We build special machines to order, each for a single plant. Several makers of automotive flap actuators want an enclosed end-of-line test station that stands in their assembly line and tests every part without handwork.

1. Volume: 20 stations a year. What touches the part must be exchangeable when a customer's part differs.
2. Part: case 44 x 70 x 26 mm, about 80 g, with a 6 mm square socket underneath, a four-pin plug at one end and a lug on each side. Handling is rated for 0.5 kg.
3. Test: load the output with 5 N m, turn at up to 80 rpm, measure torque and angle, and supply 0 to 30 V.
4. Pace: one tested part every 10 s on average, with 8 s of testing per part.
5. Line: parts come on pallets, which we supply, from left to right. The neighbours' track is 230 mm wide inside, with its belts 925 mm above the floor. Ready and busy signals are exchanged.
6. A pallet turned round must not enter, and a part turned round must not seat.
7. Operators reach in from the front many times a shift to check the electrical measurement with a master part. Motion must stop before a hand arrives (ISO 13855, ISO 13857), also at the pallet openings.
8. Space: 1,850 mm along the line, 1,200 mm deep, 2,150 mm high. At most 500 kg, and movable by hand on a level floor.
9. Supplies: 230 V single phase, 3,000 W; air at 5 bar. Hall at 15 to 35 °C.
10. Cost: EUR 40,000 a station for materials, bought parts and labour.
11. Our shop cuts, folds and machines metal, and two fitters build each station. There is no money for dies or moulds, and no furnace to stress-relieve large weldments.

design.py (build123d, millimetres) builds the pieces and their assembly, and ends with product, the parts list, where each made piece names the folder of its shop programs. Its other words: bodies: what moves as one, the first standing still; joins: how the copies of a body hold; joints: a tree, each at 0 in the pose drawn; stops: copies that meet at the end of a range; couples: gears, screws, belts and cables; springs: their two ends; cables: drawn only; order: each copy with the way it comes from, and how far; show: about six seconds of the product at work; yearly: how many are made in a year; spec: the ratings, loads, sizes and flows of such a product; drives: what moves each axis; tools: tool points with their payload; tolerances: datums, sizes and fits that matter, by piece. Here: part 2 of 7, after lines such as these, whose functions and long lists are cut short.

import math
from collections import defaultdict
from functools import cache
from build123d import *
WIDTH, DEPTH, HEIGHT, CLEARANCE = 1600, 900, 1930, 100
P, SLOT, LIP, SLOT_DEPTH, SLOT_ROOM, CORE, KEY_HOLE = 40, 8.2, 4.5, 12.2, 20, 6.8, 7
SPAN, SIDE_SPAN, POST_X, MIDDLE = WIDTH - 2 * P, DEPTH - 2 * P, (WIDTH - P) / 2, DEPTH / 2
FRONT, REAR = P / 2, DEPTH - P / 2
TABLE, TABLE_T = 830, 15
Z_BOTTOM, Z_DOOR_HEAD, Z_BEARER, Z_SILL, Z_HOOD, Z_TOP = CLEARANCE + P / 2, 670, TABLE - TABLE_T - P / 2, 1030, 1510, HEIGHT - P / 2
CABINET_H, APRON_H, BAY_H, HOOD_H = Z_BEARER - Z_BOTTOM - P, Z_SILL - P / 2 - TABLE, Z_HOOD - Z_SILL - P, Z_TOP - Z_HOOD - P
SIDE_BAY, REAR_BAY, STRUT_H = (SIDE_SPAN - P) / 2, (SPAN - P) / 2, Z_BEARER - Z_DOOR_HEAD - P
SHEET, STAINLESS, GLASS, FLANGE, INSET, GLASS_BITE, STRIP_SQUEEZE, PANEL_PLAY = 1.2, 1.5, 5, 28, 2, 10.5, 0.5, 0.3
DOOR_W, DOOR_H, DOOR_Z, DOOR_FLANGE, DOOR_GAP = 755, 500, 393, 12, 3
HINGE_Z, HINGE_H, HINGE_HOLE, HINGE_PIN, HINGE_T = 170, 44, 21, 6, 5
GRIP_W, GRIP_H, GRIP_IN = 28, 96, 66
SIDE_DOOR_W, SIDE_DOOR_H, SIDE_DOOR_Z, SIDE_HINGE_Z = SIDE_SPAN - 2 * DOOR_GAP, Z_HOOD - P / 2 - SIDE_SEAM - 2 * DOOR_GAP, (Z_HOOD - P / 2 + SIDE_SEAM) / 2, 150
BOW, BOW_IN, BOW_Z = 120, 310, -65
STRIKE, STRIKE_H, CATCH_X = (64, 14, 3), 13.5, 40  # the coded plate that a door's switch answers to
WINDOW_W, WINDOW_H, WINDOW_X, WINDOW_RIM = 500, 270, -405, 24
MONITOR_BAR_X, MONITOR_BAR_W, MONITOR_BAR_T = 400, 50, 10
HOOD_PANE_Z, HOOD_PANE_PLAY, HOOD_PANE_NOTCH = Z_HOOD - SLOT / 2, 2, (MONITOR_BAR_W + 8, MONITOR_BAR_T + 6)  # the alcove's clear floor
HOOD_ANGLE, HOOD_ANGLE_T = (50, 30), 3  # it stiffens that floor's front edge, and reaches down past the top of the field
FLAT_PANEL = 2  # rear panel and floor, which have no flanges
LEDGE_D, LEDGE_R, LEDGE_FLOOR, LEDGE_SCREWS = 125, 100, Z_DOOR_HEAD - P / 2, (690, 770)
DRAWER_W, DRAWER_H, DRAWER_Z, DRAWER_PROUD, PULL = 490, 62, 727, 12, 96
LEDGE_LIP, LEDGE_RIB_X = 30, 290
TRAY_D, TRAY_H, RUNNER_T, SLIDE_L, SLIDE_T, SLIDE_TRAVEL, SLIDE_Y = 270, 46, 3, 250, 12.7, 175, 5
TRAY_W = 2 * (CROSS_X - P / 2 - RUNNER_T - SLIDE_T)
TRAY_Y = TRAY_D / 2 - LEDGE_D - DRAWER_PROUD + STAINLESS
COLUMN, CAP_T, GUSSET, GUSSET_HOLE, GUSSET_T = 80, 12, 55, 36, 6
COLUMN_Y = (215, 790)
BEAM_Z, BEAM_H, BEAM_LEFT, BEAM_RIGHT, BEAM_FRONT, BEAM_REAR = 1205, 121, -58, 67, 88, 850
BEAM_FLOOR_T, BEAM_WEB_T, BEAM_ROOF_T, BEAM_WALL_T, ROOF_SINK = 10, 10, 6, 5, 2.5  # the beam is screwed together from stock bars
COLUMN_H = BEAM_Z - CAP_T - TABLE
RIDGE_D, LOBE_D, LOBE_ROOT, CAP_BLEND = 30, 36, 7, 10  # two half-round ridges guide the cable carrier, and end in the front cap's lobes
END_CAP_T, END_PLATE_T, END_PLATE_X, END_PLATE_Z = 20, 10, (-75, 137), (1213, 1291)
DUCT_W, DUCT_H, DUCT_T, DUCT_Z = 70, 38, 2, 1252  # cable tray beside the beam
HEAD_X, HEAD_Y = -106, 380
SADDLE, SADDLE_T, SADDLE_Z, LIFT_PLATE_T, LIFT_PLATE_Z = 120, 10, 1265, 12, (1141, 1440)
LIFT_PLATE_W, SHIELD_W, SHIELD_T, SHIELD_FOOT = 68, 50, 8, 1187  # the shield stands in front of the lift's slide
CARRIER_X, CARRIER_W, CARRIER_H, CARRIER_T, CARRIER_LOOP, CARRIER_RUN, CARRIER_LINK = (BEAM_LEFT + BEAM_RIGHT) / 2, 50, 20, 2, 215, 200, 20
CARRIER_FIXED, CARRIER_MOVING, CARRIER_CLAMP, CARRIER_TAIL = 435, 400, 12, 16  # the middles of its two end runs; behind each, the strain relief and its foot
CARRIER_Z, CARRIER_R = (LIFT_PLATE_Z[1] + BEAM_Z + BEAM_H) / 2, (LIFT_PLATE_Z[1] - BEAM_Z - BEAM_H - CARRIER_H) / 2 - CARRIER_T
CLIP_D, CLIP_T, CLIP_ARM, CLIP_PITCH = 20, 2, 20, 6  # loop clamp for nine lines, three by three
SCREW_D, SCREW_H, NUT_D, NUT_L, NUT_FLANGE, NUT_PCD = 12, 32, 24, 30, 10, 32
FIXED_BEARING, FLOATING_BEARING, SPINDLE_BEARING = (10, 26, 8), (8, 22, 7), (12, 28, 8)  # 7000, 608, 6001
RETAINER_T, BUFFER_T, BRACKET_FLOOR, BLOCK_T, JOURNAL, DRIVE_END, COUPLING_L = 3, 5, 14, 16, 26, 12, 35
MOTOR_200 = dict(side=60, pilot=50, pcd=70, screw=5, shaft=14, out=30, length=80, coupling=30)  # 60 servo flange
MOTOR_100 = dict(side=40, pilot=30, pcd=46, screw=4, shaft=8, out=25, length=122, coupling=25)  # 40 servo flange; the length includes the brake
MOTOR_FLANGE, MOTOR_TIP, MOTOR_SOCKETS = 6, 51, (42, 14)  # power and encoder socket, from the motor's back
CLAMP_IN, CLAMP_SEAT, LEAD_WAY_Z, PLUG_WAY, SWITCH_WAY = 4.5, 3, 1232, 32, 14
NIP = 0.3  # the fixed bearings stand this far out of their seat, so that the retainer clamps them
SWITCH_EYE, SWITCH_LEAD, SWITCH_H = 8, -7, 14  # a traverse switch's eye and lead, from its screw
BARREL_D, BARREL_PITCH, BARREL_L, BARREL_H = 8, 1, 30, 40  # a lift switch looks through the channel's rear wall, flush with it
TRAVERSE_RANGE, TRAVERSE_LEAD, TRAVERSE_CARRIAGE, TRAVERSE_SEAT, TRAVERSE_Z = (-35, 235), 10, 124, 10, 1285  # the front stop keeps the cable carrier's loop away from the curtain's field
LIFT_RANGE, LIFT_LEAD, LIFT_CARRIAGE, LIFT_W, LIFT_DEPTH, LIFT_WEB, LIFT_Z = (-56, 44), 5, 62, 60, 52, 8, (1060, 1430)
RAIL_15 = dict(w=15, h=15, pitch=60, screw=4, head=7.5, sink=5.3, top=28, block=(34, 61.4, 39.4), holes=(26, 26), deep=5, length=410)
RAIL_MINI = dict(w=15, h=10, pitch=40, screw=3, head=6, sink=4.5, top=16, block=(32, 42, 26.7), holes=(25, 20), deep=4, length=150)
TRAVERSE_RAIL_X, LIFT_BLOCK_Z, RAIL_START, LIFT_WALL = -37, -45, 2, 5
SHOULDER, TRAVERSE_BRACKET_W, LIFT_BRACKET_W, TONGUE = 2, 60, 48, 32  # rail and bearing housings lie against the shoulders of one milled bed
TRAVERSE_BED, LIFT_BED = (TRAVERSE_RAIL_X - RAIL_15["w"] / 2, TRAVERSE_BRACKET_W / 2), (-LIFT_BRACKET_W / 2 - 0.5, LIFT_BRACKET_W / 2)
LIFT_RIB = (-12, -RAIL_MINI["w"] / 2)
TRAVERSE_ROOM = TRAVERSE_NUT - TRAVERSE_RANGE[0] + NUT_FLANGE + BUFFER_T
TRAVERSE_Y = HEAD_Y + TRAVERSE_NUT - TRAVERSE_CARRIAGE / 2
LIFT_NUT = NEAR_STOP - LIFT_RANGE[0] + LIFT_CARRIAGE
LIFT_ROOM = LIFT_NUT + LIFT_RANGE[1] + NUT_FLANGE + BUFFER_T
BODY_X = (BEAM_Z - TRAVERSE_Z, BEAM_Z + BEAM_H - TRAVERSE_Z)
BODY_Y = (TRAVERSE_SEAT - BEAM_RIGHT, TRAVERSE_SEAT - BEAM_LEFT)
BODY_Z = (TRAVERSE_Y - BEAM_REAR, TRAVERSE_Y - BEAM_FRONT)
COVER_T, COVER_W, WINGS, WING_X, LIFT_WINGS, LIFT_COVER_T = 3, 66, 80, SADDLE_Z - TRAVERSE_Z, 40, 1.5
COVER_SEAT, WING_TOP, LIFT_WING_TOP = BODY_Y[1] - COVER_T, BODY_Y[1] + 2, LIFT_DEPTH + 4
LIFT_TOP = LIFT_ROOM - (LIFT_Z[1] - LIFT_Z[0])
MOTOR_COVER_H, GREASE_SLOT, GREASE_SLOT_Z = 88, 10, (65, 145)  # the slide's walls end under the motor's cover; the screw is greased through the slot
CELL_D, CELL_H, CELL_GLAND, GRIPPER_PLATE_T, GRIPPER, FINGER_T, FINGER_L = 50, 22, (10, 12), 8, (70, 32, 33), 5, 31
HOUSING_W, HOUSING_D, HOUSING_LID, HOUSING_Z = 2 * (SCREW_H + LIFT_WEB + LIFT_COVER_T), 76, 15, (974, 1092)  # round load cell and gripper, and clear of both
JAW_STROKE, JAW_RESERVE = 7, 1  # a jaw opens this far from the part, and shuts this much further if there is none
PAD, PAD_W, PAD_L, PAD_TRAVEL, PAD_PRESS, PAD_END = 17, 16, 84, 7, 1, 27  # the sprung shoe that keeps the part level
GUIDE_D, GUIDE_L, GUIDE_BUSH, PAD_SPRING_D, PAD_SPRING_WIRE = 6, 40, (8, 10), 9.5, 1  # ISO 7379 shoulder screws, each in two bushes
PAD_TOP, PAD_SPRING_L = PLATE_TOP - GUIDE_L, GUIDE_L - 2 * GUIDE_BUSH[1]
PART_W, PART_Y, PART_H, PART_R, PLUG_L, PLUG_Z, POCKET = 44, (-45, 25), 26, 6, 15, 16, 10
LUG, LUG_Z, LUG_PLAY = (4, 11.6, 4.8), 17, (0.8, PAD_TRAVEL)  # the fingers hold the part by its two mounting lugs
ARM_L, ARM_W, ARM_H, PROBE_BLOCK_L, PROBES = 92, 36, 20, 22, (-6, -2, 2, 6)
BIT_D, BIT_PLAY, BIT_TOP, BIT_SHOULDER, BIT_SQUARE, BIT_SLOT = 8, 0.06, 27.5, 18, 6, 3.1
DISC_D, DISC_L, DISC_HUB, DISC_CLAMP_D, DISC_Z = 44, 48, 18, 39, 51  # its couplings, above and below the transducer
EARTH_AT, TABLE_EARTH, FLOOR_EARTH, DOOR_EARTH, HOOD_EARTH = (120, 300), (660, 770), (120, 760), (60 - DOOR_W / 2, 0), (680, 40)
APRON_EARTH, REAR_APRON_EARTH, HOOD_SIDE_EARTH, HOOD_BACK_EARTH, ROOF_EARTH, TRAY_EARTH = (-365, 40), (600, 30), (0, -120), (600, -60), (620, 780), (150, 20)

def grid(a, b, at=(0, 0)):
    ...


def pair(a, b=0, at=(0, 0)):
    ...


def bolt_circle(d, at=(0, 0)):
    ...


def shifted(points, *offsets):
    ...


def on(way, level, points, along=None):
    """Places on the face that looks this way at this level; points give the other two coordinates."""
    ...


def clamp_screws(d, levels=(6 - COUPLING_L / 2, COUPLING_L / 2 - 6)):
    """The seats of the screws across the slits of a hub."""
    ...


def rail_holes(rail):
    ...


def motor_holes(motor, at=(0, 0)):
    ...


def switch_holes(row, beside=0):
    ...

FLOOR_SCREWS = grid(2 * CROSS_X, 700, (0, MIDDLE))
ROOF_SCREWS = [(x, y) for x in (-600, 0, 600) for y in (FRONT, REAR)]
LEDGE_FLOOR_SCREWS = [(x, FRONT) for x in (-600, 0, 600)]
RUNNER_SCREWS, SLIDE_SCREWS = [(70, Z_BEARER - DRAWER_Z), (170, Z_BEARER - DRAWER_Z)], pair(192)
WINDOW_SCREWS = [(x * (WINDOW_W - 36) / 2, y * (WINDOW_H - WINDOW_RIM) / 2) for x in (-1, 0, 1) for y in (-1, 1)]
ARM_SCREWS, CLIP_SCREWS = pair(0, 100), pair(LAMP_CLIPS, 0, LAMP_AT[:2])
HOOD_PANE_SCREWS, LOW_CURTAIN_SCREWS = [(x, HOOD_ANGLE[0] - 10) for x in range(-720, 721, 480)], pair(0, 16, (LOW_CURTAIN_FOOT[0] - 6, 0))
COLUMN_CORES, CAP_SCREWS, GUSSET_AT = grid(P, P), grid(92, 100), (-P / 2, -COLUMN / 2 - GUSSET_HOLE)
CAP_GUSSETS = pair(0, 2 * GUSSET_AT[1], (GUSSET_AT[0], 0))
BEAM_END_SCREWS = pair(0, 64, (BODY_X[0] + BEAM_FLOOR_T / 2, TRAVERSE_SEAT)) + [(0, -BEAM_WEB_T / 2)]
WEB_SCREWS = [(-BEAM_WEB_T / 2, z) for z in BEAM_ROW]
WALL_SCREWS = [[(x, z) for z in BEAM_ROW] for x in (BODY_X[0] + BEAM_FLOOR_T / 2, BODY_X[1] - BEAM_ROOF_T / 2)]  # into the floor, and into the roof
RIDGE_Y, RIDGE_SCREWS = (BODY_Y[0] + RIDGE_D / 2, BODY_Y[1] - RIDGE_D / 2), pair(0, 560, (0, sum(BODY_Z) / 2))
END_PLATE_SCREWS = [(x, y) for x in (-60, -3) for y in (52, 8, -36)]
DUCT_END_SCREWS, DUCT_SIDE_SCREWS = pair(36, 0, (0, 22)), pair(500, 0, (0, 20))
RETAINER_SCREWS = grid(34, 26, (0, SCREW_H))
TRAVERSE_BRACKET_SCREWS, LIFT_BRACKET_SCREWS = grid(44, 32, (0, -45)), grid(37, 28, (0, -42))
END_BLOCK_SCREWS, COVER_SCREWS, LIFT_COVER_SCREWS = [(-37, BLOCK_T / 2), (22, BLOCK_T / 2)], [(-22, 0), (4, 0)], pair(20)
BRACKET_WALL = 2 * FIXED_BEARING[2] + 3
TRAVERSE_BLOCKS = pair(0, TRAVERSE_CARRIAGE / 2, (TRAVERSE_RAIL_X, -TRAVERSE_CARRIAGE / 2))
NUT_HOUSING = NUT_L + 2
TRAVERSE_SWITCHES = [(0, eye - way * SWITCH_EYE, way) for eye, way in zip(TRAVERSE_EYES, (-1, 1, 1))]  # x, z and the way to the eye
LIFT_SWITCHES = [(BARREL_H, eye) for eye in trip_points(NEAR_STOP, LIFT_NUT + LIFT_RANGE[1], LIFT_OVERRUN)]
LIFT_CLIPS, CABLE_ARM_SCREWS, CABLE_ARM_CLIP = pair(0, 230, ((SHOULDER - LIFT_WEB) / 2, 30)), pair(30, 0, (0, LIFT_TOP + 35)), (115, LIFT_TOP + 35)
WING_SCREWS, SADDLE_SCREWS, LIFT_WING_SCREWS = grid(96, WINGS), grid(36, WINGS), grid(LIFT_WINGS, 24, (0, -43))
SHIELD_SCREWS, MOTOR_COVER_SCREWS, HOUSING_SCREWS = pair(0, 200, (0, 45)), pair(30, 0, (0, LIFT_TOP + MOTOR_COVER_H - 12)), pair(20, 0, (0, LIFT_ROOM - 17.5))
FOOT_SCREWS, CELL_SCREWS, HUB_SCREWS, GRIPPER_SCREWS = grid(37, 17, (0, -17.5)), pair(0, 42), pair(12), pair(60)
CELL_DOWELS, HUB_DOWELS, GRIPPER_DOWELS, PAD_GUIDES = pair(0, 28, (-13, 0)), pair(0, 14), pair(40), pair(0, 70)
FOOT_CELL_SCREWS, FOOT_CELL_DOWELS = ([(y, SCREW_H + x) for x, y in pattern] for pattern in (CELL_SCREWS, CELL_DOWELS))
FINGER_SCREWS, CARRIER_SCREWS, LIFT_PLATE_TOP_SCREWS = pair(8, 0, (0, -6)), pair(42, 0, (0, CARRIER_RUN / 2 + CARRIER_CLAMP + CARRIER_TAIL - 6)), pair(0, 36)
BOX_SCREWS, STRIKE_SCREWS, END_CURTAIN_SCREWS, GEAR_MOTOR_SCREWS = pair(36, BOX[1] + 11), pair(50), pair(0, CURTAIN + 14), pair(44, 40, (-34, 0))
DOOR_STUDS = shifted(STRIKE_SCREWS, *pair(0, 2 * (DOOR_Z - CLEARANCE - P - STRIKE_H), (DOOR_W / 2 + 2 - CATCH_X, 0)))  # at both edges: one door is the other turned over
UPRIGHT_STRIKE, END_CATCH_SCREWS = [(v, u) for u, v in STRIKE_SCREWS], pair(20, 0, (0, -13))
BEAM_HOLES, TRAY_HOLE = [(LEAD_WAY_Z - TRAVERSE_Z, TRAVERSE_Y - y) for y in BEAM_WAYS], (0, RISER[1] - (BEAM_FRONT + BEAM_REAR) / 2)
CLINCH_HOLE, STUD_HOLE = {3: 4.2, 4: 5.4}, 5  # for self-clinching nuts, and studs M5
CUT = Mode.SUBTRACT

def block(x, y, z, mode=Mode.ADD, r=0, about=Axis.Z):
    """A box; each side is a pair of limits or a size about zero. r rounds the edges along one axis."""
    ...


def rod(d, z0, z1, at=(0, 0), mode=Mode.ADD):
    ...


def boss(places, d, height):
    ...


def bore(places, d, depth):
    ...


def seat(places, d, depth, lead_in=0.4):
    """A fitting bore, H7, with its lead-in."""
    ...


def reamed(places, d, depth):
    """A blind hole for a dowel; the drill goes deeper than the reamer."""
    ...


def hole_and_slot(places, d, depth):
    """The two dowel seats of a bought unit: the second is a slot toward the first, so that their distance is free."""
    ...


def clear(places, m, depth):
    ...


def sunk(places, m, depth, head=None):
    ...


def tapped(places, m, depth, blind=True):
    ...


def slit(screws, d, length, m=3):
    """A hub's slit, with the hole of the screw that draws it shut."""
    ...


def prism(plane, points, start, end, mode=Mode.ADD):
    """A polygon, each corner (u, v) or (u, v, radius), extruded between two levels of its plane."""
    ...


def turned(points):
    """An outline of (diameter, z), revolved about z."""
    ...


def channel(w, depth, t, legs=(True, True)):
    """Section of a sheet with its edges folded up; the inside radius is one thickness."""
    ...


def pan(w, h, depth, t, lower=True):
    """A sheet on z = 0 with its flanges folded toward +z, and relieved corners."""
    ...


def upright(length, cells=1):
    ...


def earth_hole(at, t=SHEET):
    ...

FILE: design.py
def make_window_frame():
    with BuildPart() as part:
        with BuildSketch():
            RectangleRounded(WINDOW_W, WINDOW_H, 12)
            RectangleRounded(WINDOW_W - 2 * WINDOW_RIM, WINDOW_H - 2 * WINDOW_RIM, 20, mode=CUT)
        extrude(amount=COVER_T)
        clear(on("+z", COVER_T, WINDOW_SCREWS), 4, COVER_T)
    return part.part


def make_roof():
    with BuildPart() as part:
        block(WIDTH, (0, DEPTH), (0, SHEET), r=3)
        clear(on("+z", SHEET, ROOF_SCREWS + CLIP_SCREWS), 5, SHEET)
        earth_hole(ROOF_EARTH)
    return part.part


def make_cabinet_floor():  # it lies on all four cross rails
    with BuildPart() as part:
        block(SPAN + 18, (P + 1, DEPTH - P - 1), (0, FLAT_PANEL), r=3)
        clear(on("+z", FLAT_PANEL, FLOOR_SCREWS), 5, FLAT_PANEL)
        earth_hole(FLOOR_EARTH, FLAT_PANEL)
    return part.part


def pane(bay):
    """It stands in the lower slot and has room to swell in the other three; the cut corners clear the rails' screws."""
    with BuildPart() as part:
        with BuildSketch() as outline:
            with Locations((0, -BAY_H / 2 - SLOT_DEPTH)):
                Rectangle(bay + 2 * GLASS_BITE, SLOT_DEPTH + BAY_H + GLASS_BITE, align=(Align.CENTER, Align.MIN))
            chamfer(outline.vertices(), 5)
        extrude(amount=GLASS)
    return part.part


def make_side_pane():
    return pane(SIDE_BAY)


def make_rear_pane():
    return pane(REAR_BAY)


def make_hood_pane():
    """It shuts the alcove off from the heads and lets the lamp's light through. It lies in the slots of three rails, and the front posts keep it there"""
    rail = MIDDLE - P / 2
    with BuildPart() as part:
        with BuildSketch() as outline:
            Rectangle(SPAN + 2 * GLASS_BITE, rail + GLASS_BITE, align=(Align.CENTER, Align.MIN))
            chamfer(outline.vertices().group_by(Axis.Y)[-1], 5)
            with GridLocations(WIDTH, 0, 2, 1):
                RectangleRounded(2 * (P + HOOD_PANE_PLAY), 2 * (P + HOOD_PANE_PLAY), 4, mode=CUT)
            with Locations((MONITOR_BAR_X, rail)):  # round the monitor's bar and its screw
                RectangleRounded(HOOD_PANE_NOTCH[0], 2 * HOOD_PANE_NOTCH[1], 4, mode=CUT)
        extrude(amount=GLASS)
        clear(on("+z", GLASS, HOOD_PANE_SCREWS), 6, GLASS)  # a size over the screws, so that it can swell along the angle
    return part.part


def make_hood_angle():
    """Stock angle with its wide leg on z = 0. Fitted, the narrow leg hangs in front, and the wide one lies under the pane"""
    length = SPAN - 2 * HOOD_PANE_PLAY
    with BuildPart() as part:
        block(length, (0, HOOD_ANGLE[0]), (0, HOOD_ANGLE_T))
        block(length, (0, HOOD_ANGLE_T), (0, HOOD_ANGLE[1]))
        clear(on("-z", 0, HOOD_PANE_SCREWS), 5, HOOD_ANGLE_T)
    return part.part


def make_glazing_strip():  # wedges a pane against the slot's lip
    gap = SLOT - GLASS
    with BuildPart() as part:
        prism(Plane.XY, [(-2, -STRIP_SQUEEZE), (LIP, -STRIP_SQUEEZE), (7, 0), (7, 2), (LIP, gap + 0.6), (LIP, gap), (0, gap), (0, gap + 2), (-2, gap + 1)], 1 - BAY_H / 2, BAY_H / 2 - 1)
    return part.part


def make_door():
    with BuildPart() as part:
        pan(DOOR_W, DOOR_H, DOOR_FLANGE, SHEET)
        earth_hole(DOOR_EARTH)
        bore(on("+z", SHEET, DOOR_STUDS), STUD_HOLE, SHEET)
        with Locations((DOOR_W / 2 - GRIP_IN, 0)):
            block(GRIP_W, GRIP_H, 10, CUT)
        clear(on("+z", SHEET, pair(0, 2 * HINGE_Z, (HINGE_HOLE - 2 - DOOR_W / 2, 0))), 5, SHEET)
    return part.part


def make_side_door():
    with BuildPart() as part:
        block(SIDE_DOOR_W, SIDE_DOOR_H, (0, GLASS), r=3)
        clear(on("+z", GLASS, pair(0, 2 * SIDE_HINGE_Z, (HINGE_HOLE - 2 - SIDE_DOOR_W / 2, 0)) + pair(0, BOW, (SIDE_DOOR_W / 2 - BOW_IN, BOW_Z))), 5, GLASS)
        clear(on("+z", GLASS, shifted(UPRIGHT_STRIKE, (SIDE_SPAN / 2 - STRIKE_H, BOW_Z))), 5, GLASS)
    return part.part


def hinge_leaf(hand, knuckles):
    """The leaf lies on z = 0 and stands out toward -z; the pin runs along y."""
    block((hand * 5.5, hand * 31), HINGE_H, (-HINGE_T, 0), r=3)
    for y0, y1 in knuckles:
        block((0, hand * 10), (y0, y1), (-HINGE_T, -1.5))
        boss(on("+y", y0, [(0, -HINGE_PIN)]), 10, y1 - y0)
    clear(on("+z", 0, [(hand * HINGE_HOLE, 0)]), 5, HINGE_T)


def make_hinge_frame_leaf():
    with BuildPart() as part:
        hinge_leaf(-1, [(-HINGE_H / 2, -10), (10, HINGE_H / 2)])
        boss(on("+y", -10, [(0, -HINGE_PIN)]), 5, 20)
    return part.part


def make_hinge_door_leaf():
    with BuildPart() as part:
        hinge_leaf(1, [(-9.95, 9.95)])
        bore(on("+y", 10, [(0, -HINGE_PIN)]), 5.1, 20)
    return part.part


def make_recessed_handle():
    with BuildPart() as part:
        block(GRIP_W + 6, GRIP_H + 6, (-2, 0), r=4)
        block(GRIP_W - 0.2, GRIP_H - 0.2, (0, 16))
        prism(Plane.XZ, [(-GRIP_W / 2 - 0.5, SHEET), (GRIP_W / 2 + 0.5, SHEET), (GRIP_W / 2 - 0.5, 6), (0.5 - GRIP_W / 2, 6)], -15, 15)
        block(GRIP_W - 3.4, GRIP_H - 3.4, (-2, 14.4), CUT, r=3)
    return part.part


def door_catch(face):
    """It stands on a rail, z = 0, over the slot; the magnet's face lies this far behind the frame's."""
    with BuildPart() as part:
        prism(Plane.YZ, [(-6, 0), (16, 0), (16, 6), (-6, 6)], -18, 18)
        prism(Plane.YZ, [(face - P / 2, 7), (-7, 7), (-6, 6), (16, 6), (16, 20), (face - P / 2, 20)], -18, 18)
        sunk(on("+z", 20, [(0, 0)]), 5, 20, head=14)
    return part.part


def make_door_catch():
    return door_catch(SHEET + STRIKE[2])


def make_side_door_catch():
    return door_catch(GLASS + STRIKE[2])


def make_end_door_catch():
    """It lies inside the panel, beside the opening's edge z = 0, and reaches over the door's flange"""
    face, over = SHEET + STRIKE[2], DOOR_FLANGE + 2
    with BuildPart() as part:
        prism(Plane.YZ, [(SHEET, -24), (SHEET, -2), (over, -2), (over, 7), (face, 7), (face, 20), (22, 20), (22, -24)], -18, 18)
        bore(on("-y", SHEET, END_CATCH_SCREWS), 4, 11)
    return part.part


def make_strike_plate():
    with BuildPart() as part:
        block(*STRIKE[:2], (0, STRIKE[2]), r=2)
        clear(on("-z", 0, STRIKE_SCREWS), 5, STRIKE[2])
    return part.part


def bow_handle(centres, height, bar, m):
    half = centres / 2 + bar / 2
    with BuildPart() as part:
        prism(Plane.XZ, [(-half, 0), (bar - half, 0), (bar - half, height - bar, 4), (half - bar, height - bar, 4), (half - bar, 0), (half, 0), (half, height, bar + 4), (-half, height, bar + 4)], -bar / 2, bar / 2)
        fillet([e for e in part.edges() if abs(e.center().Y) > bar / 2 - 0.01 and e.center().Z > 1], bar / 4)
        bore(on("-z", 0, pair(centres)), m, 12)
    return part.part


def make_bow_handle():
    return bow_handle(BOW, 42, 13, 5)


def make_drawer_pull():
    return bow_handle(PULL, 26, 9, 4)


# Ledge and drawer
def ledge_outline():
    return [(-WIDTH / 2, 0), (-WIDTH / 2, STAINLESS - LEDGE_D, LEDGE_R - STAINLESS), (WIDTH / 2, STAINLESS - LEDGE_D, LEDGE_R - STAINLESS), (WIDTH / 2, 0)]


def make_ledge_band():
    out = WIDTH / 2 + STAINLESS
    with BuildPart() as part:
        prism(Plane.XY, [(-WIDTH / 2, P), *ledge_outline()[1:3], (WIDTH / 2, P), (out, P), (out, -LEDGE_D, LEDGE_R), (-out, -LEDGE_D, LEDGE_R), (-out, P)], LEDGE_FLOOR - STAINLESS - TABLE, 0)
        with Locations((0, -LEDGE_D, DRAWER_Z - TABLE)):
            block(DRAWER_W - 14, 10, DRAWER_H - 8, CUT, r=2, about=Axis.Y)
        clear(on("+x", out, [(FRONT, z - TABLE) for z in LEDGE_SCREWS]), 5, 2 * out)
    return part.part


def make_ledge_top():
    t, flat = STAINLESS, -10
    with BuildPart() as part:
        prism(Plane.XY, [(-WIDTH / 2, flat), *ledge_outline()[1:3], (WIDTH / 2, flat)], -t, 0)
        prism(Plane.YZ, [(flat, 0), (0, 0, 2 * t), (0, -LEDGE_LIP), (-t, -LEDGE_LIP), (-t, -t, t), (flat, -t)], -WIDTH / 2, WIDTH / 2)  # the lip along the table
    return part.part


def make_ledge_rib():  # its tongue lies in the bearer rail's slot
    t, tongue = STAINLESS, Z_BEARER - SLOT / 2 - TABLE
    front, floor = t - LEDGE_D, LEDGE_FLOOR - TABLE
    with BuildPart() as part:
        prism(Plane.YZ, [(front, floor), (-t, floor), (-t, tongue), (7, tongue), (10, tongue + 2), (10, tongue + 7), (-t, tongue + 7), (-t, -3 * t), (-3 * t, -t), (front, -t)], -t / 2, t / 2)
    return part.part


def make_ledge_floor():
    tongue = SPAN / 2 - 2
    with BuildPart() as part:
        prism(Plane.XY, ledge_outline() + [(tongue, 0), (tongue, 32), (-tongue, 32), (-tongue, 0)], -STAINLESS, 0)
        clear(on("+z", 0, LEDGE_FLOOR_SCREWS), 5, STAINLESS)
    return part.part


def make_drawer_tray():
    with BuildPart() as part:
        pan(TRAY_W, TRAY_D, TRAY_H, STAINLESS)
        clear(on("+x", TRAY_W / 2, shifted(SLIDE_SCREWS, (SLIDE_Y - TRAY_Y, TRAY_H / 2))), 4, TRAY_W)
        clear(on("-y", -TRAY_D / 2, pair(PULL, 0, (0, TRAY_H / 2 - 6))), 4, STAINLESS)
    return part.part


def make_drawer_front():
    with BuildPart() as part:
        pan(DRAWER_W, DRAWER_H, DRAWER_PROUD, STAINLESS)
        clear(on("-z", 0, pair(PULL, 0, (0, 6))), 4, STAINLESS)
    return part.part


def make_runner_plate():  # hangs on a cross member and carries a ball slide
    top = Z_BEARER - DRAWER_Z + 15
    with BuildPart() as part:
        prism(Plane.YZ, [(-115, -20, 3), (190, -20, 3), (190, top, 3), (50, top, 3), (50, 40, 6), (-115, 20, 3)], -RUNNER_T / 2, RUNNER_T / 2)
        clear(on("+x", RUNNER_T / 2, RUNNER_SCREWS), 5, RUNNER_T)
        clear(on("+x", RUNNER_T / 2, shifted(SLIDE_SCREWS, (SLIDE_Y, 0))), 4, RUNNER_T)
    return part.part


def make_slide_cabinet_rail():
    with BuildPart() as part:
        block((0, 11), SLIDE_L, 35)
        block((5.5, 9.5), SLIDE_L, 30.2, CUT)
        block((5.5, 11), SLIDE_L, 22.2, CUT)
        bore(on("-x", 0, SLIDE_SCREWS), 4, 5.5)
    return part.part


def make_slide_drawer_rail():
    with BuildPart() as part:
        block((5.6, 9.4), SLIDE_L, 30)
        block((5.6, SLIDE_T), SLIDE_L, 22)
        bore(on("+x", SLIDE_T, SLIDE_SCREWS), 4, 8)
    return part.part


# Columns
def make_column():
    return upright(COLUMN_H, cells=2)


def column_cap(length, gussets=()):
    with BuildPart() as part:
        block(112, length, (0, CAP_T), r=4)
        sunk(on("+z", CAP_T, COLUMN_CORES), 8, CAP_T, head=7)
        clear(on("+z", CAP_T, CAP_SCREWS), 6, CAP_T)
        if gussets:
            tapped(on("+z", CAP_T, gussets), 6, CAP_T, blind=False)
    return part.part


def make_column_cap():
    return column_cap(COLUMN + 2 * GUSSET + 10, CAP_GUSSETS)


def make_rear_column_cap():
    return column_cap(120)


def make_gusset():
    """Die-cast corner bracket: one leg on z = 0 toward -y, the other against y = 0."""
    with BuildPart() as part:
        prism(Plane.YZ, [(0, 0), (0, GUSSET), (-GUSSET_T, GUSSET), (-GUSSET, GUSSET_T), (-GUSSET, 0)], -19, 19)
        block(30, (-GUSSET, -GUSSET_T), (GUSSET_T, GUSSET), CUT)
        clear(on("-z", 0, [(0, -GUSSET_HOLE)]) + on("+y", 0, [(0, GUSSET_HOLE)]), 6, GUSSET_T)
    return part.part


# Traverse
BEAM_ROOM, BAR_Y = (BODY_X[0] + BEAM_FLOOR_T, BODY_X[1] - BEAM_ROOF_T), (BODY_Y[0] + BEAM_WALL_T, BODY_Y[1])


def on_beam(points):
    """Places (x, y) of a station as (y, z) of its traverse."""
    return [(TRAVERSE_SEAT - x, TRAVERSE_Y - y) for x, y in points]

def make_traverse_body():
    """The beam's web. Rail and bearing housings lie against the shoulders of its milled bed."""
    with BuildPart() as part:
        block(BEAM_ROOM, (-BEAM_WEB_T, SHOULDER), BODY_Z)
        block(TRAVERSE_BED, (0, SHOULDER), BODY_Z, CUT)
        tapped(on("+y", 0, shifted(rail_holes(RAIL_15), (TRAVERSE_RAIL_X, RAIL_START))), 4, BEAM_WEB_T, blind=False)
        tapped(on("+y", 0, TRAVERSE_BRACKET_SCREWS + shifted(END_BLOCK_SCREWS, (0, TRAVERSE_ROOM))), 5, BEAM_WEB_T, blind=False)
        tapped(on("+y", 0, switch_holes(TRAVERSE_SWITCHES)), 3, BEAM_WEB_T, blind=False)
        bore(on("+y", 0, switch_holes(TRAVERSE_SWITCHES, SWITCH_LEAD)), 5.5, BEAM_WEB_T)
        bore(on("+y", SHOULDER, BEAM_HOLES[:1]), PLUG_WAY - 6, BEAM_WEB_T + SHOULDER)
        tapped(on("-x", BEAM_ROOM[0], WEB_SCREWS), 5, 11)
        tapped(on("+x", BEAM_ROOM[1], WEB_SCREWS), 4, 10)
        tapped(beam_ends(BEAM_END_SCREWS[2:]), 4, 11)
    return part.part


def beam_ends(points):
    return on("+z", BODY_Z[1], points) + on("-z", BODY_Z[0], points)


def make_beam_floor():
    with BuildPart() as part:
        block((BODY_X[0], BEAM_ROOM[0]), BAR_Y, BODY_Z)
        sunk(on("-x", BODY_X[0], WEB_SCREWS), 5, BEAM_FLOOR_T)
        tapped(on("-x", BODY_X[0], on_beam(shifted(CAP_SCREWS, *[(0, y) for y in COLUMN_Y]))), 6, BEAM_FLOOR_T, blind=False)
        tapped(on("-y", BAR_Y[0], WALL_SCREWS[0]), 3, 8)
        tapped(beam_ends(BEAM_END_SCREWS[:2]), 4, 11)
    return part.part


def make_beam_roof():
    with BuildPart() as part:
        block((BEAM_ROOM[1], BODY_X[1]), BAR_Y, BODY_Z)
        sunk(on("+x", BODY_X[1], WEB_SCREWS), 4, BEAM_ROOF_T, head=ROOF_SINK)
        clear(on("+x", BODY_X[1], shifted(RIDGE_SCREWS, *[(y, 0) for y in RIDGE_Y])), 4, BEAM_ROOF_T)
        tapped(on("+x", BODY_X[1], on_beam(shifted(CARRIER_SCREWS, (CARRIER_X, CARRIER_FIXED)))), 4, BEAM_ROOF_T, blind=False)
        tapped(on("-y", BAR_Y[0], WALL_SCREWS[1]), 3, 8)
    return part.part


def make_beam_wall():  # closes the cable chamber behind the web
    *duct_screws, earth = [(z + DUCT_Z - TRAVERSE_Z, sum(BODY_Z) / 2 - y) for y, z in (*DUCT_SIDE_SCREWS, TRAY_EARTH)]
    with BuildPart() as part:
        block(BODY_X, (BODY_Y[0], BAR_Y[0]), BODY_Z)
        clear(on("-y", BODY_Y[0], sum(WALL_SCREWS, [])), 3, BEAM_WALL_T)
        for place, d in zip(on("-y", BODY_Y[0], BEAM_HOLES), (PLUG_WAY, SWITCH_WAY)):
            bore([place], d, BEAM_WALL_T)
        tapped(on("-y", BODY_Y[0], duct_screws), 4, BEAM_WALL_T, blind=False)
        tapped(on("-y", BODY_Y[0], [earth]), 5, BEAM_WALL_T, blind=False)
    return part.part


def make_beam_ridge():  # half-round bar 30 x 15
    with BuildPart() as part:
        rod(RIDGE_D, *BODY_Z)
        block((-RIDGE_D, 0), RIDGE_D, BODY_Z, CUT)
        tapped(on("-x", 0, RIDGE_SCREWS), 4, 8)
    return part.part


def make_front_cap(blend=CAP_BLEND):
    (floor, roof), middle, width = BODY_X, sum(BODY_Y) / 2, BODY_Y[1] - BODY_Y[0]
    with BuildPart() as part:
        with BuildSketch() as outline:
            with Locations((roof, middle)):
                Rectangle(BEAM_H, width, align=(Align.MAX, Align.CENTER))
                with GridLocations(0, width - LOBE_D, 1, 2):
                    Circle(LOBE_D / 2)
            fillet(outline.vertices().sort_by_distance((roof, middle, 0))[:2], LOBE_ROOT)
        extrude(amount=END_CAP_T)
        if blend:
            fillet([edge for edge in part.edges().group_by(Axis.Z)[-1] if edge.center().X > floor + 1], blend)
        sunk(on("+z", END_CAP_T, BEAM_END_SCREWS), 4, END_CAP_T)
        tapped(on("+z", END_CAP_T, END_PLATE_SCREWS), 5, 11)
        bore(on("+z", END_CAP_T, [DRAW_HOLE]), 14, END_CAP_T)
    return part.part


DRAW_HOLE = (-22, -18)  # opens into the beam's cable chamber
DUCT_X = BEAM_RIGHT + DUCT_W / 2
DUCT_ON_END_PLATE = [(z + DUCT_Z - TRAVERSE_Z, TRAVERSE_SEAT - DUCT_X - x) for x, z in DUCT_END_SCREWS]


def make_end_plate():
    with BuildPart() as part:
        block(tuple(z - TRAVERSE_Z for z in END_PLATE_Z), tuple(TRAVERSE_SEAT - x for x in END_PLATE_X), (0, END_PLATE_T), r=4)
        sunk(on("+z", END_PLATE_T, END_PLATE_SCREWS + DUCT_ON_END_PLATE), 5, END_PLATE_T)
        bore(on("+z", END_PLATE_T, [DRAW_HOLE]), 14, END_PLATE_T)
    return part.part


def make_rear_cap():
    with BuildPart() as part:
        block(BODY_X, BODY_Y, (-COVER_T, 0), r=2)
        clear(on("+z", 0, BEAM_END_SCREWS), 4, COVER_T)
    return part.part


def make_traverse_cover():
    with BuildPart() as part:
        block((WING_X - COVER_W / 2, WING_X + COVER_W / 2), (0, COVER_T), (BODY_Z[0] + 1, BODY_Z[1] - 1))
        clear(on("+y", COVER_T, shifted(COVER_SCREWS, (0, -BRACKET_WALL / 2), (0, TRAVERSE_ROOM + BLOCK_T / 2))), 4, COVER_T)
    return part.part


def make_cable_tray():
    length = BEAM_REAR - BEAM_FRONT + 2 * END_CAP_T
    with BuildPart() as part:
        pan(DUCT_W, length, DUCT_H, DUCT_T)
        block(DUCT_W, (length / 2 - END_CAP_T, length / 2), (0, DUCT_H), CUT)
        clear(on("-x", -DUCT_W / 2, DUCT_SIDE_SCREWS), 4, DUCT_T)
        clear(on("-x", -DUCT_W / 2, [TRAY_EARTH]), 5, DUCT_T)
        bore(on("+x", DUCT_W / 2, [*DUCT_SIDE_SCREWS, TRAY_EARTH]), 10, DUCT_T)
        clear(on("-y", -length / 2, DUCT_END_SCREWS), 5, DUCT_T)
        bore(on("-z", 0, [TRAY_HOLE]), 44, DUCT_T)
    return part.part


def drive_bracket(motor, width, height, screws, m, cover_screws, cover_m):
    """Fixed bearing seat, coupling room and motor flange in one block"""
    face = -MOTOR_TIP - motor["out"]
    with BuildPart() as part:
        block(width, (0, height), (face, -NIP))
        block(width, (BRACKET_FLOOR, height), (face + 10, -BRACKET_WALL), CUT)
        seat(on("+z", -NIP, [(0, SCREW_H)]), FIXED_BEARING[1], 2 * FIXED_BEARING[2] - NIP)
        bore(on("+z", 0, [(0, SCREW_H)]), 21, BRACKET_WALL)
        seat(on("-z", face, [(0, SCREW_H)]), motor["pilot"], 4)
        bore(on("-z", face, [(0, SCREW_H)]), motor["side"] / 4 + 17, 10)
        tapped(on("-z", face, motor_holes(motor, (0, SCREW_H))), motor["screw"], 10)
        tapped(on("+z", -NIP, RETAINER_SCREWS), 3, 8)
        clear(on("-y", 0, screws), m, BRACKET_FLOOR)
        tapped(on("+y", height, shifted(cover_screws, (0, -BRACKET_WALL / 2))), cover_m, 3 * cover_m - 3)
    return part.part


def make_traverse_bracket():
    return drive_bracket(MOTOR_200, TRAVERSE_BRACKET_W, COVER_SEAT, TRAVERSE_BRACKET_SCREWS, 5, COVER_SCREWS, 4)


def make_end_block():  # floating bearing's housing
    with BuildPart() as part:
        prism(Plane.XY, [(-44, 0), (TRAVERSE_BED[1], 0), (TRAVERSE_BED[1], BRACKET_FLOOR), (15, BRACKET_FLOOR), (15, COVER_SEAT), (-29, COVER_SEAT), (-29, BRACKET_FLOOR), (-44, BRACKET_FLOOR)], 0, BLOCK_T)
        seat(on("+z", BLOCK_T, [(0, SCREW_H)]), FLOATING_BEARING[1], BLOCK_T - 3)
        bore(on("+z", BLOCK_T, [(0, SCREW_H)]), SCREW_D + 2, BLOCK_T)
        clear(on("-y", 0, END_BLOCK_SCREWS), 5, BRACKET_FLOOR)
        tapped(on("+y", COVER_SEAT, shifted(COVER_SCREWS, (0, BLOCK_T / 2))), 4, 9)
    return part.part


def nut_seat(depth):
    seat(on("+z", 0, [(0, SCREW_H)]), NUT_D, depth)
    tapped(on("+z", 0, bolt_circle(NUT_PCD, (0, SCREW_H))), 4, 12)


def make_traverse_carriage():
    length, deck = (-TRAVERSE_CARRIAGE, 0), 50
    with BuildPart() as part:
        block((WING_X - WINGS / 2 - 5, WING_X + WINGS / 2 + 5), (RAIL_15["top"], WING_TOP), length)
        block((WING_X - WINGS / 2 + 5, WING_X + WINGS / 2 - 5), (deck, WING_TOP), length, CUT)
        block((-19, WING_X + WINGS / 2 + 5), (15, deck), (-NUT_HOUSING, 0))  # the nut's housing, which also trips the switches
        block(18, (RAIL_15["top"], SCREW_H + 8), (-TRAVERSE_CARRIAGE - 10, -NUT_HOUSING), CUT, r=7, about=Axis.Y)
        nut_seat(NUT_L + 1)
        bore(on("+z", 0, [(0, SCREW_H)]), SCREW_D + 2, NUT_L + 12)
        sunk(on("+y", deck, shifted(grid(*RAIL_15["holes"]), *TRAVERSE_BLOCKS)), 4, deck - RAIL_15["top"], head=6)
        tapped(on("+y", WING_TOP, [(WING_X + z, y - TRAVERSE_CARRIAGE / 2) for y, z in WING_SCREWS]), 5, 14)
    return part.part


def make_saddle():
    with BuildPart() as part:
        block((-SADDLE_T, 0), SADDLE, SADDLE, r=4, about=Axis.X)
        sunk(on("-x", -SADDLE_T, WING_SCREWS), 5, SADDLE_T)
        sunk(on("+x", 0, SADDLE_SCREWS), 5, SADDLE_T)
    return part.part


LIFT_NUT_Z = LIFT_Z[0] + LIFT_ROOM - LIFT_NUT
LIFT_PLATE_SCREWS = [(y, LIFT_NUT_Z - z - SADDLE_Z) for y, z in LIFT_WING_SCREWS]
LIFT_PLATE_X = TRAVERSE_SEAT - WING_TOP - SADDLE_T - LIFT_PLATE_T / 2


def make_lift_plate():
    with BuildPart() as part:
        block(LIFT_PLATE_T, LIFT_PLATE_W, tuple(z - SADDLE_Z for z in LIFT_PLATE_Z))
        tapped(on("+x", LIFT_PLATE_T / 2, SADDLE_SCREWS), 5, LIFT_PLATE_T, blind=False)
        sunk(on("+x", LIFT_PLATE_T / 2, LIFT_PLATE_SCREWS), 4, LIFT_PLATE_T)
        tapped(on("+z", LIFT_PLATE_Z[1] - SADDLE_Z, LIFT_PLATE_TOP_SCREWS), 4, 9)
        tapped(on("-y", -LIFT_PLATE_W / 2, SHIELD_SCREWS), 4, 10)
    return part.part


def make_lift_shield():
    """It stands on the lift plate's front edge, y = 0, and covers the gap in which the slide passes the plate."""
    with BuildPart() as part:
        block((LIFT_PLATE_T / 2 - SHIELD_W, LIFT_PLATE_T / 2), (-SHIELD_T, 0), (SHIELD_FOOT - SADDLE_Z, LIFT_PLATE_Z[1] - SADDLE_Z), r=3, about=Axis.Y)
        sunk(on("-y", -SHIELD_T, SHIELD_SCREWS), 4, SHIELD_T)
    return part.part


def make_carrier_plate():
    holes = shifted(CARRIER_SCREWS, (CARRIER_X - LIFT_PLATE_X, CARRIER_MOVING - HEAD_Y))
    (left, y), (right, _) = holes
    with BuildPart() as part:
        prism(Plane.XY, [(-6, -LIFT_W / 2, 2), (16, -LIFT_W / 2, 2), (right + 9, y - 9, 2), (right + 9, y + 9, 2), (left - 9, y + 9, 2), (-6, LIFT_W / 2, 2)], 0, COVER_T)
        clear(on("+z", COVER_T, LIFT_PLATE_TOP_SCREWS + holes), 4, COVER_T)
    return part.part


def make_carrier_bend():
    """The chain rolls, so its bend goes half as far as the head."""
    run = CARRIER_RUN + 3
    links = [Pos(0, y, z) for y in range(10, CARRIER_RUN, CARRIER_LINK) for z in (-CARRIER_R, CARRIER_R)] + [Rot(a, 0, 0) * Pos(0, 0, CARRIER_R) for a in range(15, 180, 30)]
    with BuildPart() as part:
        for width, height, mode in ((CARRIER_W - 0.2, CARRIER_H - 0.2, Mode.ADD), (CARRIER_W - 8, CARRIER_H - 8, CUT)):
            with BuildSketch(Plane.YZ), Locations((run, 0)):
                SlotCenterToCenter(2 * run, 2 * CARRIER_R + height)
                SlotCenterToCenter(2 * run, 2 * CARRIER_R - height, mode=CUT)
                Rectangle(2 * run, 200, align=(Align.MIN, Align.CENTER), mode=CUT)
            extrude(amount=width / 2, both=True, mode=mode)
        with Locations(*links):
            Box(CARRIER_W - 8, 6, CARRIER_H + 4, mode=CUT)
            with Locations((0, 0, -CARRIER_H / 2), (0, 0, CARRIER_H / 2)):
                Box(CARRIER_W, 2, 10, mode=CUT)
    return part.part


def make_carrier_end():
    foot = -CARRIER_H / 2 - CARRIER_T
    with BuildPart() as part:
        block(CARRIER_W + 2 * CARRIER_T, CARRIER_RUN, -2 * foot)
        block(CARRIER_W, CARRIER_RUN, CARRIER_H, CUT)
        with GridLocations(0, CARRIER_LINK, 1, CARRIER_RUN // CARRIER_LINK):
            block(CARRIER_W - 8, 6, -2 * foot, CUT)
    return part.part


def make_carrier_clamp():
    foot = -CARRIER_H / 2 - CARRIER_T
    with BuildPart() as part:
        block(CARRIER_W + 2 * CARRIER_T, (0, CARRIER_CLAMP), -2 * foot)
        block(CARRIER_W + 2 * CARRIER_T, (0, CARRIER_CLAMP + CARRIER_TAIL), (foot, foot + COVER_T))
        block(CARRIER_W, (0, 2), CARRIER_H, CUT)
        block(CARRIER_W - 10, (0, CARRIER_CLAMP), 6, CUT)
        clear(on("-z", foot, shifted(CARRIER_SCREWS, (0, -CARRIER_RUN / 2))), 4, COVER_T)
    return part.part


def make_cable_clip():
    """Its screw stands on the z axis, and the lines run along y"""
    outer, middle = CLIP_D + 2 * CLIP_T, [(CLIP_ARM, CLIP_D / 2 + CLIP_T)]
    with BuildPart() as part:
        block((-6, CLIP_ARM), 12, (0, CLIP_T))
        boss(on("+y", -6, middle), outer, 12)
        bore(on("+y", 6, middle), CLIP_D, 12)
        clear(on("+z", CLIP_T, [(0, 0)]), 5, CLIP_T)
    return part.part


# Lift and head
def make_lift_body():
    length, motor_room = (LIFT_TOP, LIFT_ROOM), (LIFT_TOP, LIFT_TOP + MOTOR_COVER_H)
    with BuildPart() as part:
        block(LIFT_W, (-LIFT_WEB, LIFT_DEPTH), length)
        block(LIFT_W - 2 * LIFT_WALL, (SHOULDER, LIFT_DEPTH), length, CUT)
        block(LIFT_W, (SHOULDER, LIFT_DEPTH), motor_room, CUT)
        block(LIFT_BED, (0, SHOULDER), length, CUT)
        block(LIFT_RIB, (0, SHOULDER), (RAIL_START + 2, RAIL_MINI["length"]))
        with BuildSketch(Plane.YZ.offset(-LIFT_W / 2)), Locations((SCREW_H, sum(GREASE_SLOT_Z) / 2)):
            SlotCenterToCenter(GREASE_SLOT_Z[1] - GREASE_SLOT_Z[0], GREASE_SLOT, rotation=90)
        extrude(amount=LIFT_WALL, mode=CUT)
        tapped(on("+y", 0, shifted(rail_holes(RAIL_MINI), (0, RAIL_START))), 3, LIFT_WEB, blind=False)
        tapped(on("+y", 0, LIFT_BRACKET_SCREWS + shifted(FOOT_SCREWS, (0, LIFT_ROOM)) + CABLE_ARM_SCREWS + MOTOR_COVER_SCREWS + HOUSING_SCREWS), 4, LIFT_WEB, blind=False)
        tapped(on("+x", LIFT_W / 2, LIFT_SWITCHES), BARREL_D, LIFT_WALL, blind=False)  # M8 x 1
        tapped(on("+x", LIFT_W / 2, LIFT_CLIPS), 5, 9)
    return part.part


def make_motor_cover():
    """It lies on the slide's back and reaches round the motor's front; the plugs stay free."""
    t = LIFT_COVER_T
    with BuildPart() as part:
        prism(Plane((-t, -LIFT_WEB - t, 0), x_dir=(1, 0, 0)), channel(LIFT_W + 2 * t, LIFT_WEB + LIFT_DEPTH + t, t, (True, False)), LIFT_TOP, LIFT_TOP + MOTOR_COVER_H - 1)
        clear(on("+y", -LIFT_WEB, CABLE_ARM_SCREWS + MOTOR_COVER_SCREWS), 4, t)
    return part.part


def make_head_housing():
    """Its face lies on z = 0 with y upward; the back stays open for hoses and leads."""
    t, (foot, top) = LIFT_COVER_T, HOUSING_Z
    height, relief = top - foot, 2 * t + 1
    with BuildPart() as part:
        prism(Plane.XZ, channel(HOUSING_W, HOUSING_D, t), relief - height / 2, height / 2)
        prism(Plane.YZ, channel(height, HOUSING_LID, t, (False, True)), relief - HOUSING_W / 2, HOUSING_W / 2 - relief)
        clear(on("+x", HOUSING_W / 2, [(LIFT_Z[0] + LIFT_ROOM - z - (foot + top) / 2, HOUSING_D - LIFT_W / 2 + x) for x, z in HOUSING_SCREWS]), 4, t)
    return part.part


def make_cable_arm():  # holds the lines where they leave the lift
    x, z = CABLE_ARM_CLIP
    with BuildPart() as part:
        block((-LIFT_BRACKET_W / 2, x + 10), (-COVER_T, 0), (z - 12, z + 12), r=3, about=Axis.Y)
        clear(on("+y", 0, CABLE_ARM_SCREWS), 4, COVER_T)
        clear(on("+y", 0, [CABLE_ARM_CLIP]), 5, COVER_T)
    return part.part


def make_lift_bracket():
    return drive_bracket(MOTOR_100, LIFT_BRACKET_W, LIFT_DEPTH, LIFT_BRACKET_SCREWS, 4, LIFT_COVER_SCREWS, 3)


def make_lift_carriage():
    deck = LIFT_DEPTH - 4
    with BuildPart() as part:
        block(LIFT_WINGS + 8, (RAIL_MINI["top"], LIFT_WING_TOP), (-LIFT_CARRIAGE, 0))
        block(LIFT_WINGS - 8, (deck, LIFT_WING_TOP), (-LIFT_CARRIAGE, 0), CUT)
        nut_seat(NUT_L + 1)
        bore(on("+z", 0, [(0, SCREW_H)]), SCREW_D + 2, LIFT_CARRIAGE)
        sunk(on("+y", deck, grid(*RAIL_MINI["holes"], (0, LIFT_BLOCK_Z))), 3, deck - RAIL_MINI["top"], head=5)
        tapped(on("+y", LIFT_WING_TOP, LIFT_WING_SCREWS), 4, 10)
    return part.part


def make_lift_cover():
    with BuildPart() as part:
        block(LIFT_WINGS - 10, (0, LIFT_COVER_T), (1 - MOTOR_TIP - MOTOR_100["out"], LIFT_ROOM + BLOCK_T - 1))
        clear(on("+y", LIFT_COVER_T, shifted(LIFT_COVER_SCREWS, (0, -BRACKET_WALL / 2), (0, LIFT_ROOM + BLOCK_T / 2))), 3, LIFT_COVER_T)
    return part.part


def make_lift_foot():
    """Its tongue lies on the channel's bed, and takes the moment of the upper stop"""
    with BuildPart() as part:
        block(LIFT_W, (-LIFT_WEB, LIFT_DEPTH), (0, BLOCK_T), r=2)
        block(LIFT_BRACKET_W, (0, BRACKET_FLOOR), (-TONGUE, 0))
        seat(on("+z", BLOCK_T, [(0, SCREW_H)]), FLOATING_BEARING[1], BLOCK_T - 3)
        bore(on("+z", BLOCK_T, [(0, SCREW_H)]), SCREW_D + 2, BLOCK_T)
        sunk(on("+y", BRACKET_FLOOR, FOOT_SCREWS), 4, BRACKET_FLOOR)
        tapped(on("+z", BLOCK_T, FOOT_CELL_SCREWS), 4, 10)
        reamed(on("+z", BLOCK_T, FOOT_CELL_DOWELS), 4, 6)
        tapped(on("+y", LIFT_DEPTH, shifted(LIFT_COVER_SCREWS, (0, BLOCK_T / 2))), 3, 6)
    return part.part


def make_load_cell():
    with BuildPart() as part:
        turned([(0, 0), (22, 0), (22, 2), (CELL_D, 2), (CELL_D, CELL_H), (0, CELL_H)])
        boss(on("+y", 20, [CELL_GLAND]), 6, 12)  # its lead's gland
        sunk(on("-z", 2, CELL_SCREWS), 4, CELL_H, head=3)
        bore(on("-z", 0, HUB_SCREWS), 4, 11)
        hole_and_slot(on("-z", 0, HUB_DOWELS), 4, 6)
        hole_and_slot(on("+z", CELL_H, CELL_DOWELS), 4, 6)
    return part.part


def make_gripper_plate():
    """A cross: the gripper hangs under one bar, and the thick ends of the other guide the shoe"""
    x, y, arm, under = GRIPPER[0] / 2, GRIPPER[1] / 2, PAD_W / 2 + 1, GRIPPER_PLATE_T - 2 * GUIDE_BUSH[1]
    quarter = [(x, y, 3), (arm, y, 6.5), (arm, PAD_L / 2, 3)]
    half = quarter + [(-u, v, r) for u, v, r in reversed(quarter)]
    with BuildPart() as part:
        prism(Plane.XY, half + [(-u, -v, r) for u, v, r in half], under, GRIPPER_PLATE_T)
        block(GRIPPER[0], 2 * PAD_END, (under, 0), CUT)
        sunk(on("-z", 0, HUB_SCREWS), 4, GRIPPER_PLATE_T)
        clear(on("-z", 0, GRIPPER_SCREWS), 4, GRIPPER_PLATE_T)
        bore(on("-z", 0, CELL_SCREWS), 8.5, GRIPPER_PLATE_T)  # the load cell's screws pass
        seat(on("+z", GRIPPER_PLATE_T, HUB_DOWELS + GRIPPER_DOWELS), 4, GRIPPER_PLATE_T)
        seat(on("+z", GRIPPER_PLATE_T, PAD_GUIDES), GUIDE_BUSH[0], 2 * GUIDE_BUSH[1])
    return part.part


JAW, PINION_D, GRIPPER_PORTS = (10, PART_W / 2), 6, [(19, 24), (26, 16)]


def make_gripper_body():
    with BuildPart() as part:
        block(*GRIPPER[:2], (0, GRIPPER[2]), r=3)
        with PolarLocations(0, 2):
            block((JAW[0] - JAW_RESERVE, JAW[1] + JAW_STROKE), 16.1, (0, 4), CUT)
            block((JAW[0] - JAW_RESERVE, JAW[1] + JAW_STROKE), 22.1, (3.95, 9.05), CUT)
            with GridLocations(24, 0, 2, 1):
                block(4, (GRIPPER[1] / 2 - 3, GRIPPER[1]), (14, GRIPPER[2]), CUT)  # grooves for the reed switches
        block(2 * JAW[0], 14, (6, 9.05), CUT)
        rod(3.05, 9, 13.05, mode=CUT)
        bore(on("+y", GRIPPER[1] / 2, GRIPPER_PORTS), 4, 6)
        bore(on("+z", GRIPPER[2], GRIPPER_SCREWS), 4, 10)
        hole_and_slot(on("+z", GRIPPER[2], GRIPPER_DOWELS), 4, 6)
    return part.part


def make_gripper_jaw():
    with BuildPart() as part:
        block(JAW, 16, (PAD_TRAVEL - PAD, 4))
        block(JAW, 22, (4, 9))
        block((-JAW_STROKE - 0.5, JAW[0]), (PINION_D / 2 + 0.05, 6.5), (6.5, 9))  # its rack
        bore(on("+x", JAW[1], FINGER_SCREWS), 3, 8)
    return part.part


def make_gripper_pinion():
    with BuildPart() as part:
        turned([(0, 6.05), (PINION_D, 6.05), (PINION_D, 9), (3, 9), (3, 13), (0, 13)])
    return part.part


def make_finger():
    with BuildPart() as part:
        prism(Plane.YZ, [(-9, -1, 2), (-14, -FINGER_L, 3), (14, -FINGER_L, 3), (9, -1, 2)], 0, FINGER_T)
        clear(on("+x", FINGER_T, FINGER_SCREWS), 3, FINGER_T)
        with Locations((0, 0, LUG_Z - PAD - PART_H)):
            block((0, FINGER_T), LUG[1] + 2 * LUG_PLAY[0], (0, LUG[2] + LUG_PLAY[1]), CUT, r=1, about=Axis.X)
    return part.part


def make_pressing_pad():
    with BuildPart() as part:
        block(PAD_W, PAD_L, (-PAD, PAD_TOP), r=3)
        block(PAD_W, 2 * PAD_END, (-PAD_TRAVEL, PAD_TOP), CUT)
        tapped(on("+z", PAD_TOP, PAD_GUIDES), 5, 11)
        bore(on("-z", -PAD, CELL_SCREWS), 8.5, PAD - PAD_TRAVEL)  # the load cell's screws pass
    return part.part


def make_pad_spring():
    return ring(PAD_SPRING_D - 2 * PAD_SPRING_WIRE, PAD_SPRING_D, PAD_SPRING_L)


def make_shoulder_screw():  # ISO 7379
    with BuildPart() as part:
        turned([(0, -9.5), (5, -9.5), (5, 0), (GUIDE_D - 0.03, 0), (GUIDE_D - 0.03, GUIDE_L), (10, GUIDE_L), (10, GUIDE_L + 4.5), (0, GUIDE_L + 4.5)])
        hex_socket(3, GUIDE_L + 4.5, 2.5)
    return part.part


def make_actuator():
    """The part under test: it lies on z = 0 with its output socket on the z axis and its plug toward -y"""
    with BuildPart() as part:
        block(PART_W, PART_Y, (0, PART_H), r=PART_R)
        chamfer(part.edges().group_by(Axis.Z)[0] + part.edges().group_by(Axis.Z)[-1], 1)
        block(PART_W + 2 * LUG[0], LUG[1], (LUG_Z, LUG_Z + LUG[2]), r=1.2, about=Axis.X)
        with Locations((0, PART_Y[0], PLUG_Z)):
            block(22, (-PLUG_L, 0), 11, r=2, about=Axis.Y)
            block(18, (-PLUG_L, 10 - PLUG_L), 7, CUT)
        boss(on("-y", PART_Y[0] + 10 - PLUG_L, [(x, PLUG_Z) for x in PROBES]), 1, 5)  # the plug's pins, in one with the case
        rod(14.1, 0, 14, mode=CUT)
        rod(18.1, 13.85, 17.15, mode=CUT)
    return part.part


def make_actuator_output():
    with BuildPart() as part:
        turned([(0, 0), (14, 0), (14, 14), (18, 14), (18, 17), (0, 17)])
        block(BIT_SQUARE + 0.2, BIT_SQUARE + 0.2, (0, 12), CUT)
    return part.part


# Bought parts of the screw axes
def ball_screw(room):
    end = room + 4
    groove = end + FLOATING_BEARING[2]
    with BuildPart() as part:
        turned([(0, -JOURNAL - DRIVE_END), (7, -JOURNAL - DRIVE_END), (8, 0.5 - JOURNAL - DRIVE_END), (8, -JOURNAL), (9, -JOURNAL), (10, 0.5 - JOURNAL), (10, 0), (SCREW_D, 0), (SCREW_D, end),
                (8, end), (8, groove), (7.6, groove), (7.6, groove + 0.9), (8, groove + 0.9), (8, groove + 2.5), (7, groove + 3), (0, groove + 3)])
    return part.part


def make_traverse_screw():
    return ball_screw(TRAVERSE_ROOM)


def make_lift_screw():
    return ball_screw(LIFT_ROOM)


def make_ball_nut():
    with BuildPart() as part:
        turned([(SCREW_D + 0.4, -NUT_L), (NUT_D - 1.6, -NUT_L), (NUT_D - 0.04, 0.8 - NUT_L), (NUT_D - 0.04, 0), (42, 0), (42, NUT_FLANGE), (SCREW_D + 0.4, NUT_FLANGE)])
        block(44, 33, 100, Mode.INTERSECT)
        sunk(on("+z", NUT_FLANGE, bolt_circle(NUT_PCD)), 4, NUT_FLANGE)
    return part.part


def ring(inner, outer, width):
    with BuildPart() as part:
        rod(outer, 0, width)
        rod(inner, 0, width, mode=CUT)
    return part.part


def make_inner_ring(d, outer, width):
    return ring(d, d + 0.32 * (outer - d), width)


def make_outer_ring(d, outer, width):
    return ring(d + 0.32 * (outer - d) + 0.1, outer, width)


def make_circlip(groove, t):
    with BuildPart() as part:
        with BuildSketch():
            with Locations((0, 0.3)):
                Circle(groove / 2 + 1.4)
            with Locations((0, -groove / 2 - 0.6)):
                Rectangle(6, 3)
            Circle(groove / 2, mode=CUT)
            Rectangle(1.8, groove, align=(Align.CENTER, Align.MAX), mode=CUT)
        extrude(amount=t)
    return part.part


def make_lock_nut():
    with BuildPart() as part:
        turned([(10, 0), (14.5, 0), (14.5, -1), (19, -1), (19, -8), (10, -8)])
        block(16, 16, 20, Mode.INTERSECT)
    return part.part


def make_retainer():
    with BuildPart() as part:
        with BuildSketch(), Locations((0, SCREW_H)):
            RectangleRounded(44, 35, 3)
            Circle(9, mode=CUT)
        extrude(amount=RETAINER_T)
        clear(on("+z", RETAINER_T, RETAINER_SCREWS), 3, RETAINER_T)
    return part.part


def make_buffer():
    return ring(SCREW_D + 2, 24, BUFFER_T)

def make_coupling(d, lower, upper):
    """Two slit clamping hubs and the element between them, about z = 0."""
    half = COUPLING_L / 2
    with BuildPart() as part:
        turned([(lower, -half), (d, -half), (d, -5), (d - 3, -5), (d - 3, 5), (d, 5), (d, half), (upper, half), (upper, 0), (lower - 1, 0), (lower - 1, -0.4), (lower, -0.4)])
        slit(clamp_screws(d), d, 13)
    return part.part


DISC_CLAMPS = clamp_screws(DISC_CLAMP_D, ((DISC_HUB - DISC_L) / 2, (DISC_L - DISC_HUB) / 2))


def make_disc_coupling(lower, upper):
    """Two slit clamping hubs, two packs of diaphragms and the ring between them, about z = 0."""
    end, hub = DISC_L / 2, DISC_L / 2 - DISC_HUB
    half = [(DISC_D, hub / 2), (DISC_D - 3, hub / 2), (DISC_D - 3, hub), (DISC_D, hub), (DISC_D, end)]
    with BuildPart() as part:
        turned([(d, -z) for d, z in reversed(half)] + half + [(upper, end), (upper, hub), (18, hub), (18, -hub), (lower, -hub), (lower, -end)])
        slit(DISC_CLAMPS, DISC_CLAMP_D, DISC_HUB, 4)
    return part.part


def make_servo_case(motor):
    side, length = motor["side"], motor["length"]
    with BuildPart() as part:
        block(side, side, (-MOTOR_FLANGE, 0), r=3)
        with BuildSketch(Plane.XY.offset(-MOTOR_FLANGE)) as stack:
            Rectangle(side, side)
            chamfer(stack.vertices(), side / 5 + 6)
        extrude(amount=MOTOR_FLANGE - length)
        rod(motor["pilot"] - 0.04, 0, 2.5)
        with Locations(*[(0, 0, z - length) for z in MOTOR_SOCKETS]):
            block((side / 2, side / 2 + 10), 16, 18)  # keyed sockets
        clear(on("+z", 0, motor_holes(motor)), motor["screw"], MOTOR_FLANGE)
        rod(motor["shaft"] + 0.1, 20 - length, 3, mode=CUT)
        rod(side / 2 + 0.6, 34.9 - length, -11.9, mode=CUT)
    return part.part
